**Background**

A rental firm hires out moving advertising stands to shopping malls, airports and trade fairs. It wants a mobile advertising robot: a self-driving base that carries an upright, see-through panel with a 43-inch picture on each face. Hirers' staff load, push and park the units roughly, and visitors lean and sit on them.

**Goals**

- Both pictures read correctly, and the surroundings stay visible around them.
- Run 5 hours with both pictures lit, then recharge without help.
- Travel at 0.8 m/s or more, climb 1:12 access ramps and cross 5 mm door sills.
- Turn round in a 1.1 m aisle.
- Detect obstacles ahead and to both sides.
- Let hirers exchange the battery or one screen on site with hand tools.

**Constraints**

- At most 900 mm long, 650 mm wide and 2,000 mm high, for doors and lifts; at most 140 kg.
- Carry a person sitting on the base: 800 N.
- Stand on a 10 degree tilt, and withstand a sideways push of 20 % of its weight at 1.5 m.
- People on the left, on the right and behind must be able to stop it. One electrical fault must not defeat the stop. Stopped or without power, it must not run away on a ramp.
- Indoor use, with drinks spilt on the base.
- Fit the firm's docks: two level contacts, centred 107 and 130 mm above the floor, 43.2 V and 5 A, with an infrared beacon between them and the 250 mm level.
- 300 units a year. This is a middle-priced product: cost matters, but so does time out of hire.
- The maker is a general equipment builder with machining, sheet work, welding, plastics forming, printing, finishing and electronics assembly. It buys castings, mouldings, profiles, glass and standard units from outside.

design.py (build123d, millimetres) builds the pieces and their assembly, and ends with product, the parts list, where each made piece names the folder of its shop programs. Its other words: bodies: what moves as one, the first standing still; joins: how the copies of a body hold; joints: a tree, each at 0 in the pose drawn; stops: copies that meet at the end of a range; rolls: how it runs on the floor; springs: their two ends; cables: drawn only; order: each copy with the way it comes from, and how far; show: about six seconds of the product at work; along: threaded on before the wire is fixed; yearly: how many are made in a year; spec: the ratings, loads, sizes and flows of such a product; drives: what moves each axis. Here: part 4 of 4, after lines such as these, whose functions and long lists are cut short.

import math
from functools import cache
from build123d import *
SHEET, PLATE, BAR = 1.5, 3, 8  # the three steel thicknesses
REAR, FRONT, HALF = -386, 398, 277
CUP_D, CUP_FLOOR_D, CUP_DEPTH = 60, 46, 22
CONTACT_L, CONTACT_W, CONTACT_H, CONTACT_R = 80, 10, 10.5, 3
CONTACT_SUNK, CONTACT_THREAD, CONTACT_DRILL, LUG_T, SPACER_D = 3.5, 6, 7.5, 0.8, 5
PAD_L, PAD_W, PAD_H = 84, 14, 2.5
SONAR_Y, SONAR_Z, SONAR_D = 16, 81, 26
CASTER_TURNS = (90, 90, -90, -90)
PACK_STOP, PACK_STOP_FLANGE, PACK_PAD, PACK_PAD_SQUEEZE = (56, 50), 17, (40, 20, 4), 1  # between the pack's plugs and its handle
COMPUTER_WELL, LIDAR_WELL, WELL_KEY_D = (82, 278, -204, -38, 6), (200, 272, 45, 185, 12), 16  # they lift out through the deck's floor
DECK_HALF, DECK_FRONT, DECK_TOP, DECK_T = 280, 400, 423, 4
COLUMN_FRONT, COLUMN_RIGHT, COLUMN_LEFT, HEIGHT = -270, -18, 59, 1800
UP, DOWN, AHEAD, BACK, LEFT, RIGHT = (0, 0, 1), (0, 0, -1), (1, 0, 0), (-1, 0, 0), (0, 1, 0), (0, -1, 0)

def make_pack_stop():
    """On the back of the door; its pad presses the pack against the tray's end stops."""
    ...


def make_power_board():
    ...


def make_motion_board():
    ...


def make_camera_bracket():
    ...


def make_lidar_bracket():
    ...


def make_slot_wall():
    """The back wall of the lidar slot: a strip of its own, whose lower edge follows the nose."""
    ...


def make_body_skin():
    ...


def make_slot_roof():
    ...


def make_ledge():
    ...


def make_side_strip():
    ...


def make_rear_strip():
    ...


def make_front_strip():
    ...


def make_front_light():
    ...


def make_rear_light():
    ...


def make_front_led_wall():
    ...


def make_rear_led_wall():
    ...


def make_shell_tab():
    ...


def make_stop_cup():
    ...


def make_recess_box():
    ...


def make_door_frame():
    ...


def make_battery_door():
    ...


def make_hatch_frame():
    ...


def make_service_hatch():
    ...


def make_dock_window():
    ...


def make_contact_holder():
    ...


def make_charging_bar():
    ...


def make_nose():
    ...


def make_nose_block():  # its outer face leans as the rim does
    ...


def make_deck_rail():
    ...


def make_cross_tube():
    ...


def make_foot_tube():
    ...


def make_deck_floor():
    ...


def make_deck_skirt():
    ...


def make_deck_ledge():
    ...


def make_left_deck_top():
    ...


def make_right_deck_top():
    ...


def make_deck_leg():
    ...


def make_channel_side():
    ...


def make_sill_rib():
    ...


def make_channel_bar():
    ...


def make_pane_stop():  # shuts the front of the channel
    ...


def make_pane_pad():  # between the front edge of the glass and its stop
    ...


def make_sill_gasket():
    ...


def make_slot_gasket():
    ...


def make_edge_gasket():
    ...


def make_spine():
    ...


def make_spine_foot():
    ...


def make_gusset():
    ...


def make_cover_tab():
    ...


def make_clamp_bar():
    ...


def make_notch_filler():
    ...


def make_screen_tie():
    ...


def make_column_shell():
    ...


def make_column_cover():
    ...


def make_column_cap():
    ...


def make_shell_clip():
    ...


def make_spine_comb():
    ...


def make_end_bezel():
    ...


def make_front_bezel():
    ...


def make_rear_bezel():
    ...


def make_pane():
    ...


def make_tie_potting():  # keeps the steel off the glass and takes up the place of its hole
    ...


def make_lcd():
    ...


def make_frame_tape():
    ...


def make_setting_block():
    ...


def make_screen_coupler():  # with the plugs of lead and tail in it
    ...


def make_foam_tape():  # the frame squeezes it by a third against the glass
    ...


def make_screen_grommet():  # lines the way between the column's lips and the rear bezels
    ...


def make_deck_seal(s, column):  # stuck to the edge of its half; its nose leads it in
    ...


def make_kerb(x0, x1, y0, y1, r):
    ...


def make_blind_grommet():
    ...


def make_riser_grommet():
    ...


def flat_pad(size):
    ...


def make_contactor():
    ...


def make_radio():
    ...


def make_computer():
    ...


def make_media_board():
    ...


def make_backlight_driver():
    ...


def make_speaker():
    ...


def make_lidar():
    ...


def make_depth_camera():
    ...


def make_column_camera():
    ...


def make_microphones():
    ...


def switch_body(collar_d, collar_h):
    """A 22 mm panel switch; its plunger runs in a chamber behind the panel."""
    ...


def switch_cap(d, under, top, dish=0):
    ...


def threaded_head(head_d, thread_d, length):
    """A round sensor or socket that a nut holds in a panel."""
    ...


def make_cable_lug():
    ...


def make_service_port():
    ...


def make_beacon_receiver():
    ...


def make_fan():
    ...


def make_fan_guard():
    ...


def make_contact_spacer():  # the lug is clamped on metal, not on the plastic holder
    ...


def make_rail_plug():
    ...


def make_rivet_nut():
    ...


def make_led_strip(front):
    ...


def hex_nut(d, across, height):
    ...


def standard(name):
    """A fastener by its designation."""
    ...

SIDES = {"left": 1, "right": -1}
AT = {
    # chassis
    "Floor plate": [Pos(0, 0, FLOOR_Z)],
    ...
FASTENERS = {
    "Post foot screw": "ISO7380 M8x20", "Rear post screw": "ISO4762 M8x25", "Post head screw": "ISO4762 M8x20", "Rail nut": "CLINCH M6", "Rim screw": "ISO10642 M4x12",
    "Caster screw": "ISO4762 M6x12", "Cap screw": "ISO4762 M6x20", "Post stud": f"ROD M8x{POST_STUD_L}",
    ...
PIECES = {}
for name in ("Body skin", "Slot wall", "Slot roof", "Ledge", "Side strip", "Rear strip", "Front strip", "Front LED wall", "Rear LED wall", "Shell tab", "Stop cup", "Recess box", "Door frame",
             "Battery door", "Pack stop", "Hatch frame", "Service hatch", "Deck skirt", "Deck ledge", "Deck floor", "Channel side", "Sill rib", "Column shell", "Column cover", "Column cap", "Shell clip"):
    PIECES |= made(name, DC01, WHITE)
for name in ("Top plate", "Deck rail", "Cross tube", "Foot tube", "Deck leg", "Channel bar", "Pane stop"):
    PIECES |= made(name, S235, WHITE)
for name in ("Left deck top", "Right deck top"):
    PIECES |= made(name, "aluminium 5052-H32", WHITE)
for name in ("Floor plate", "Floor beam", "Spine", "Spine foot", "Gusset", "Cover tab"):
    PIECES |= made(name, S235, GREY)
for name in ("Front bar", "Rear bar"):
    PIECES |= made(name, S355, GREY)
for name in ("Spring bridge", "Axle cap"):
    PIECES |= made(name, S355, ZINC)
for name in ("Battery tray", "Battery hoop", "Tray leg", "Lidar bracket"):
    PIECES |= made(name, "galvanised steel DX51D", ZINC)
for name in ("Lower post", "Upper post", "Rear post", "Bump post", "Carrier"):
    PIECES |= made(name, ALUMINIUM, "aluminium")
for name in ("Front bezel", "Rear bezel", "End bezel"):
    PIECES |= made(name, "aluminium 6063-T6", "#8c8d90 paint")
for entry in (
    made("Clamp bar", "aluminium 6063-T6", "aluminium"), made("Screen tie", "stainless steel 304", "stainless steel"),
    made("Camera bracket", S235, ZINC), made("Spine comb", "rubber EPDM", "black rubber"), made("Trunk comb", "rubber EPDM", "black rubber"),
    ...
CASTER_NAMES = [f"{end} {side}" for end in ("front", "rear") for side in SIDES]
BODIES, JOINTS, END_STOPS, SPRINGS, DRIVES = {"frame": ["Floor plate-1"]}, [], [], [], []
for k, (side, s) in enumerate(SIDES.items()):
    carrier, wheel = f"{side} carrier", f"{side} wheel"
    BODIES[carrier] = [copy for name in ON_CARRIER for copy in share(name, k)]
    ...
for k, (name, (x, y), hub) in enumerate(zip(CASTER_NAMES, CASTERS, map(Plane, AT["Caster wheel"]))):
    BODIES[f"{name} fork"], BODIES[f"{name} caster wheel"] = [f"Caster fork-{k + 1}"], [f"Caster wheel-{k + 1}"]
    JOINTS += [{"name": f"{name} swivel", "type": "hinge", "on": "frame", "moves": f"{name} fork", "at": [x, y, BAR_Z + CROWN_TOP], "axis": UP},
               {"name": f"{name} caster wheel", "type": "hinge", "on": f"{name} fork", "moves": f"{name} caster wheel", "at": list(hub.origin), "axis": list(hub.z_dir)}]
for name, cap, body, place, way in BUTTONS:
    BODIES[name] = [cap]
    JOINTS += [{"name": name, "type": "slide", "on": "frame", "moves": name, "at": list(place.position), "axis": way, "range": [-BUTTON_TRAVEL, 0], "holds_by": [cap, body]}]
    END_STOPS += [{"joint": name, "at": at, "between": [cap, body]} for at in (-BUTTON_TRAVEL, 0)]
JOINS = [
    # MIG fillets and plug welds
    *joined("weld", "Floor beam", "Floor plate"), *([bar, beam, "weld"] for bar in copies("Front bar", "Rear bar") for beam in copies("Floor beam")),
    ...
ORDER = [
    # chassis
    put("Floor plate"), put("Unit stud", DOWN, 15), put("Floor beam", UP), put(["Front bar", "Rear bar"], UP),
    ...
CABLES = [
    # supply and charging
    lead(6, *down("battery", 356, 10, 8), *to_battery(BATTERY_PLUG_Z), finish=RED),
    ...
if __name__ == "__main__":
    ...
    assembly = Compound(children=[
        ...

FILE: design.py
        *[at * standard(FASTENERS["Driver screw"]) for at in AT["Driver screw"]],  # Driver screw
        *[at * make_radio() for at in AT["Radio"]],  # Radio
        *[at * standard(FASTENERS["Unit stud"]) for at in AT["Unit stud"]],  # Unit stud
        *[at * standard(FASTENERS["Unit nut"]) for at in AT["Unit nut"]],  # Unit nut
        *[at * make_camera_bracket() for at in AT["Camera bracket"]],  # Camera bracket
        *[at * standard(FASTENERS["Camera bracket screw"]) for at in AT["Camera bracket screw"]],  # Camera bracket screw
        *[at * make_depth_camera() for at in AT["Depth camera"]],  # Depth camera
        *[at * standard(FASTENERS["Depth camera screw"]) for at in AT["Depth camera screw"]],  # Depth camera screw
        *[at * make_computer() for at in AT["Computer"]],  # Computer
        *[at * standard(FASTENERS["Computer nut"]) for at in AT["Computer nut"]],  # Computer nut
        *[at * make_lidar() for at in AT["Lidar"]],  # Lidar
        *[at * make_lidar_bracket() for at in AT["Lidar bracket"]],  # Lidar bracket
        *[at * standard(FASTENERS["Lidar screw"]) for at in AT["Lidar screw"]],  # Lidar screw
        *[at * standard(FASTENERS["Lidar nut"]) for at in AT["Lidar nut"]],  # Lidar nut
        *[at * make_body_skin() for at in AT["Body skin"]],  # Body skin
        *[at * make_slot_wall() for at in AT["Slot wall"]],  # Slot wall
        *[at * make_slot_roof() for at in AT["Slot roof"]],  # Slot roof
        *[at * standard(FASTENERS["Roof stud"]) for at in AT["Roof stud"]],  # Roof stud
        *[at * make_ledge() for at in AT["Ledge"]],  # Ledge
        *[at * standard(FASTENERS["Ledge standoff"]) for at in AT["Ledge standoff"]],  # Ledge standoff
        *[at * make_side_strip() for at in AT["Side strip"]],  # Side strip
        *[at * make_rear_strip() for at in AT["Rear strip"]],  # Rear strip
        *[at * make_front_strip() for at in AT["Front strip"]],  # Front strip
        *[at * make_front_light() for at in AT["Front light"]],  # Front light
        *[at * make_rear_light() for at in AT["Rear light"]],  # Rear light
        *[at * make_front_led_wall() for at in AT["Front LED wall"]],  # Front LED wall
        *[at * make_rear_led_wall() for at in AT["Rear LED wall"]],  # Rear LED wall
        *[at * make_led_strip(True) for at in AT["Front LED strip"]],  # Front LED strip
        *[at * make_led_strip(False) for at in AT["Rear LED strip"]],  # Rear LED strip
        *[at * make_shell_tab() for at in AT["Shell tab"]],  # Shell tab
        *[at * standard(FASTENERS["Tab nut"]) for at in AT["Tab nut"]],  # Tab nut
        *[at * standard(FASTENERS["Tab screw"]) for at in AT["Tab screw"]],  # Tab screw
        *[at * make_stop_cup() for at in AT["Stop cup"]],  # Stop cup
        *[at * make_recess_box() for at in AT["Recess box"]],  # Recess box
        *[at * switch_body(29, 6) for at in AT["Stop switch"]],  # Stop switch
        *[at * switch_cap(32, 11, CUP_DEPTH) for at in AT["Stop button"]],  # Stop button
        *[at * switch_body(25, 3) for at in AT["Power switch"]],  # Power switch
        *[at * switch_cap(18, 7, 10, 11) for at in AT["Power button"]],  # Power button
        *[at * hex_nut(22, 26, 4) for at in AT["Switch nut"]],  # Switch nut
        *[at * make_door_frame() for at in AT["Door frame"]],  # Door frame
        *[at * standard(FASTENERS["Door nut"]) for at in AT["Door nut"]],  # Door nut
        *[at * make_battery_door() for at in AT["Battery door"]],  # Battery door
        *[at * make_pack_stop() for at in AT["Pack stop"]],  # Pack stop
        *[at * flat_pad(PACK_PAD) for at in AT["Pack pad"]],  # Pack pad
        *[at * standard(FASTENERS["Door screw"]) for at in AT["Door screw"]],  # Door screw
        *[at * make_hatch_frame() for at in AT["Hatch frame"]],  # Hatch frame
        *[at * standard(FASTENERS["Hatch nut"]) for at in AT["Hatch nut"]],  # Hatch nut
        *[at * make_service_hatch() for at in AT["Service hatch"]],  # Service hatch
        *[at * standard(FASTENERS["Hatch screw"]) for at in AT["Hatch screw"]],  # Hatch screw
        *[at * make_fan() for at in AT["Fan"]],  # Fan
        *[at * make_fan_guard() for at in AT["Fan guard"]],  # Fan guard
        *[at * standard(FASTENERS["Fan stud"]) for at in AT["Fan stud"]],  # Fan stud
        *[at * standard(FASTENERS["Fan nut"]) for at in AT["Fan nut"]],  # Fan nut
        *[at * make_dock_window() for at in AT["Dock window"]],  # Dock window
        *[at * make_beacon_receiver() for at in AT["Beacon receiver"]],  # Beacon receiver
        *[at * make_contact_holder() for at in AT["Contact holder"]],  # Contact holder
        *[at * make_charging_bar() for at in AT["Charging bar"]],  # Charging bar
        *[at * make_contact_spacer() for at in AT["Contact spacer"]],  # Contact spacer
        *[at * make_cable_lug() for at in AT["Cable lug"]],  # Cable lug
        *[at * standard(FASTENERS["Contact screw"]) for at in AT["Contact screw"]],  # Contact screw
        *[at * standard(FASTENERS["Holder stud"]) for at in AT["Holder stud"]],  # Holder stud
        *[at * standard(FASTENERS["Holder nut"]) for at in AT["Holder nut"]],  # Holder nut
        *[at * threaded_head(SONAR_D, 18, 22) for at in AT["Sonar"]],  # Sonar
        *[at * hex_nut(18, 24, 4) for at in AT["Sonar nut"]],  # Sonar nut
        *[at * threaded_head(19, 16, 16) for at in AT["Charging socket"]],  # Charging socket
        *[at * hex_nut(16, 19, 3) for at in AT["Socket nut"]],  # Socket nut
        *[at * make_service_port() for at in AT["Service port"]],  # Service port
        *[at * standard(FASTENERS["Port stud"]) for at in AT["Port stud"]],  # Port stud
        *[at * standard(FASTENERS["Port nut"]) for at in AT["Port nut"]],  # Port nut
        *[at * make_nose() for at in AT["Nose"]],  # Nose
        *[at * make_nose_block() for at in AT["Nose block"]],  # Nose block
        *[at * standard(FASTENERS["Nose insert"]) for at in AT["Nose insert"]],  # Nose insert
        *[at * standard(FASTENERS["Nose screw"]) for at in AT["Nose screw"]],  # Nose screw
        *[at * make_deck_rail() for at in AT["Deck rail"]],  # Deck rail
        *[at * make_rail_plug() for at in AT["Rail plug"]],  # Rail plug
        *[at * standard(FASTENERS["Rail screw"]) for at in AT["Rail screw"]],  # Rail screw
        *[at * make_cross_tube() for at in AT["Cross tube"]],  # Cross tube
        *[at * make_foot_tube() for at in AT["Foot tube"]],  # Foot tube
        *[at * make_rivet_nut() for at in AT["Rivet nut"]],  # Rivet nut
        *[at * make_deck_floor() for at in AT["Deck floor"]],  # Deck floor
        *[at * make_riser_grommet() for at in AT["Riser grommet"]],  # Riser grommet
        *[at * make_blind_grommet() for at in AT["Blind grommet"]],  # Blind grommet
        *[at * make_kerb(*COMPUTER_WELL) for at in AT["Computer kerb"]],  # Computer kerb
        *[at * make_kerb(*LIDAR_WELL) for at in AT["Lidar kerb"]],  # Lidar kerb
        *[at * standard(FASTENERS["Deck standoff"]) for at in AT["Deck standoff"]],  # Deck standoff
        *[at * make_power_board() for at in AT["Power board"]],  # Power board
        *[at * make_motion_board() for at in AT["Motion board"]],  # Motion board
        *[at * make_media_board() for at in AT["Media board"]],  # Media board
        *[at * make_backlight_driver() for at in AT["Backlight driver"]],  # Backlight driver
        *[at * standard(FASTENERS["Deck board screw"]) for at in AT["Deck board screw"]],  # Deck board screw
        *[at * make_contactor() for at in AT["Contactor"]],  # Contactor
        *[at * standard(FASTENERS["Contactor nut"]) for at in AT["Contactor nut"]],  # Contactor nut
        *[at * standard(FASTENERS["Contactor screw"]) for at in AT["Contactor screw"]],  # Contactor screw
        *[at * make_speaker() for at in AT["Speaker"]],  # Speaker
        *[at * standard(FASTENERS["Speaker nut"]) for at in AT["Speaker nut"]],  # Speaker nut
        *[at * standard(FASTENERS["Speaker screw"]) for at in AT["Speaker screw"]],  # Speaker screw
        *[at * make_channel_side() for at in AT["Channel side"]],  # Channel side
        *[at * make_sill_rib() for at in AT["Sill rib"]],  # Sill rib
        *[at * make_channel_bar() for at in AT["Channel bar"]],  # Channel bar
        *[at * make_pane_stop() for at in AT["Pane stop"]],  # Pane stop
        *[at * make_pane_pad() for at in AT["Pane pad"]],  # Pane pad
        *[at * make_sill_gasket() for at in AT["Sill gasket"]],  # Sill gasket
        *[at * make_deck_skirt() for at in AT["Deck skirt"]],  # Deck skirt
        *[at * make_deck_leg() for at in AT["Deck leg"]],  # Deck leg
        *[at * make_deck_ledge() for at in AT["Deck ledge"]],  # Deck ledge
        *[at * standard(FASTENERS["Deck nut"]) for at in AT["Deck nut"]],  # Deck nut
        *[at * make_left_deck_top() for at in AT["Left deck top"]],  # Left deck top
        *[at * make_right_deck_top() for at in AT["Right deck top"]],  # Right deck top
        *[at * make_deck_seal(1, COLUMN_LEFT) for at in AT["Left deck seal"]],  # Left deck seal
        *[at * make_deck_seal(-1, COLUMN_RIGHT) for at in AT["Right deck seal"]],  # Right deck seal
        *[at * standard(FASTENERS["Deck screw"]) for at in AT["Deck screw"]],  # Deck screw
        *[at * make_spine() for at in AT["Spine"]],  # Spine
        *[at * make_spine_foot() for at in AT["Spine foot"]],  # Spine foot
        *[at * make_gusset() for at in AT["Gusset"]],  # Gusset
        *[at * standard(FASTENERS["Foot screw"]) for at in AT["Foot screw"]],  # Foot screw
        *[at * make_cover_tab() for at in AT["Cover tab"]],  # Cover tab
        *[at * standard(FASTENERS["Cover nut"]) for at in AT["Cover nut"]],  # Cover nut
        *[at * make_spine_comb() for at in AT["Spine comb"]],  # Spine comb
        *[at * make_pane() for at in AT["Pane"]],  # Pane
        *[at * make_edge_gasket() for at in AT["Edge gasket"]],  # Edge gasket
        *[at * make_slot_gasket() for at in AT["Slot gasket"]],  # Slot gasket
        *[at * make_clamp_bar() for at in AT["Clamp bar"]],  # Clamp bar
        *[at * make_notch_filler() for at in AT["Notch filler"]],  # Notch filler
        *[at * standard(FASTENERS["Clamp screw"]) for at in AT["Clamp screw"]],  # Clamp screw
        *[at * make_screen_tie() for at in AT["Screen tie"]],  # Screen tie
        *[at * make_tie_potting() for at in AT["Tie potting"]],  # Tie potting
        *[at * make_foam_tape() for at in AT["Foam tape"]],  # Foam tape
        *[at * make_lcd() for at in AT["LCD"]],  # LCD
        *[at * make_frame_tape() for at in AT["Frame tape"]],  # Frame tape
        *[at * make_setting_block() for at in AT["Setting block"]],  # Setting block
        *[at * make_front_bezel() for at in AT["Front bezel"]],  # Front bezel
        *[at * make_rear_bezel() for at in AT["Rear bezel"]],  # Rear bezel
        *[at * make_end_bezel() for at in AT["End bezel"]],  # End bezel
        *[at * standard(FASTENERS["Bezel screw"]) for at in AT["Bezel screw"]],  # Bezel screw
        *[at * standard(FASTENERS["End screw"]) for at in AT["End screw"]],  # End screw
        *[at * make_screen_coupler() for at in AT["Screen coupler"]],  # Screen coupler
        *[at * make_screen_grommet() for at in AT["Screen grommet"]],  # Screen grommet
        *[at * make_column_shell() for at in AT["Column shell"]],  # Column shell
        *[at * make_column_cap() for at in AT["Column cap"]],  # Column cap
        *[at * make_shell_clip() for at in AT["Shell clip"]],  # Shell clip
        *[at * standard(FASTENERS["Clip nut"]) for at in AT["Clip nut"]],  # Clip nut
        *[at * standard(FASTENERS["Clip screw"]) for at in AT["Clip screw"]],  # Clip screw
        *[at * make_column_camera() for at in AT["Column camera"]],  # Column camera
        *[at * make_microphones() for at in AT["Microphones"]],  # Microphones
        *[at * standard(FASTENERS["Shell stud"]) for at in AT["Shell stud"]],  # Shell stud
        *[at * standard(FASTENERS["Shell nut"]) for at in AT["Shell nut"]],  # Shell nut
        *[at * make_column_cover() for at in AT["Column cover"]],  # Column cover
        *[at * standard(FASTENERS["Column screw"]) for at in AT["Column screw"]],  # Column screw
        *[at * standard(FASTENERS["Cover screw"]) for at in AT["Cover screw"]],  # Cover screw
    ])


def travel(roll, seconds, heading=0, lift=0):
    swivels = {f"{name} swivel": heading - turn for name, turn in zip(CASTER_NAMES, CASTER_TURNS)}
    return {"move": {"roll": roll, **swivels, **{f"{side} suspension": lift for side in SIDES}}, "seconds": seconds, "steady": True}


SHOW = [{"light": True, "seconds": 0.5}, travel(100, 0.6), travel(500, 1.1), travel(600, 0.3, lift=8), travel(700, 0.3), travel(900, 0.8),
        travel(800, 0.7, heading=180), travel(0, 2, heading=180)]

product = {
    "name": "Mobile advertising robot with a double-sided 43-inch display",
    "yearly": 300,
    "pieces": PIECES,
    "bodies": BODIES,
    "joins": JOINS,
    "joints": JOINTS,
    "stops": END_STOPS,
    "springs": SPRINGS,
    "drives": DRIVES,
    "rolls": {"along": AHEAD, "wheels": [*([f"{side} wheel", f"Tyre-{k + 1}"] for k, side in enumerate(SIDES)),
                                         *([f"{name} caster wheel", f"Caster wheel-{k + 1}"] for k, name in enumerate(CASTER_NAMES))]},
    "cables": CABLES,
    "order": ORDER,
    "show": SHOW,
    "spec": {"size": [DECK_FRONT - REAR + CONTACT_H + PAD_H - CONTACT_SUNK - SHEET, 2 * DECK_HALF, HEIGHT], "grams": 118200, "volts": 38.4, "watts": 190, "run_hours": 5,
             "loads": [{"on": "Left deck top-1", "newtons": 800, "way": DOWN, "at": [0, 150, DECK_TOP]}]},  # somebody sits on the deck
}
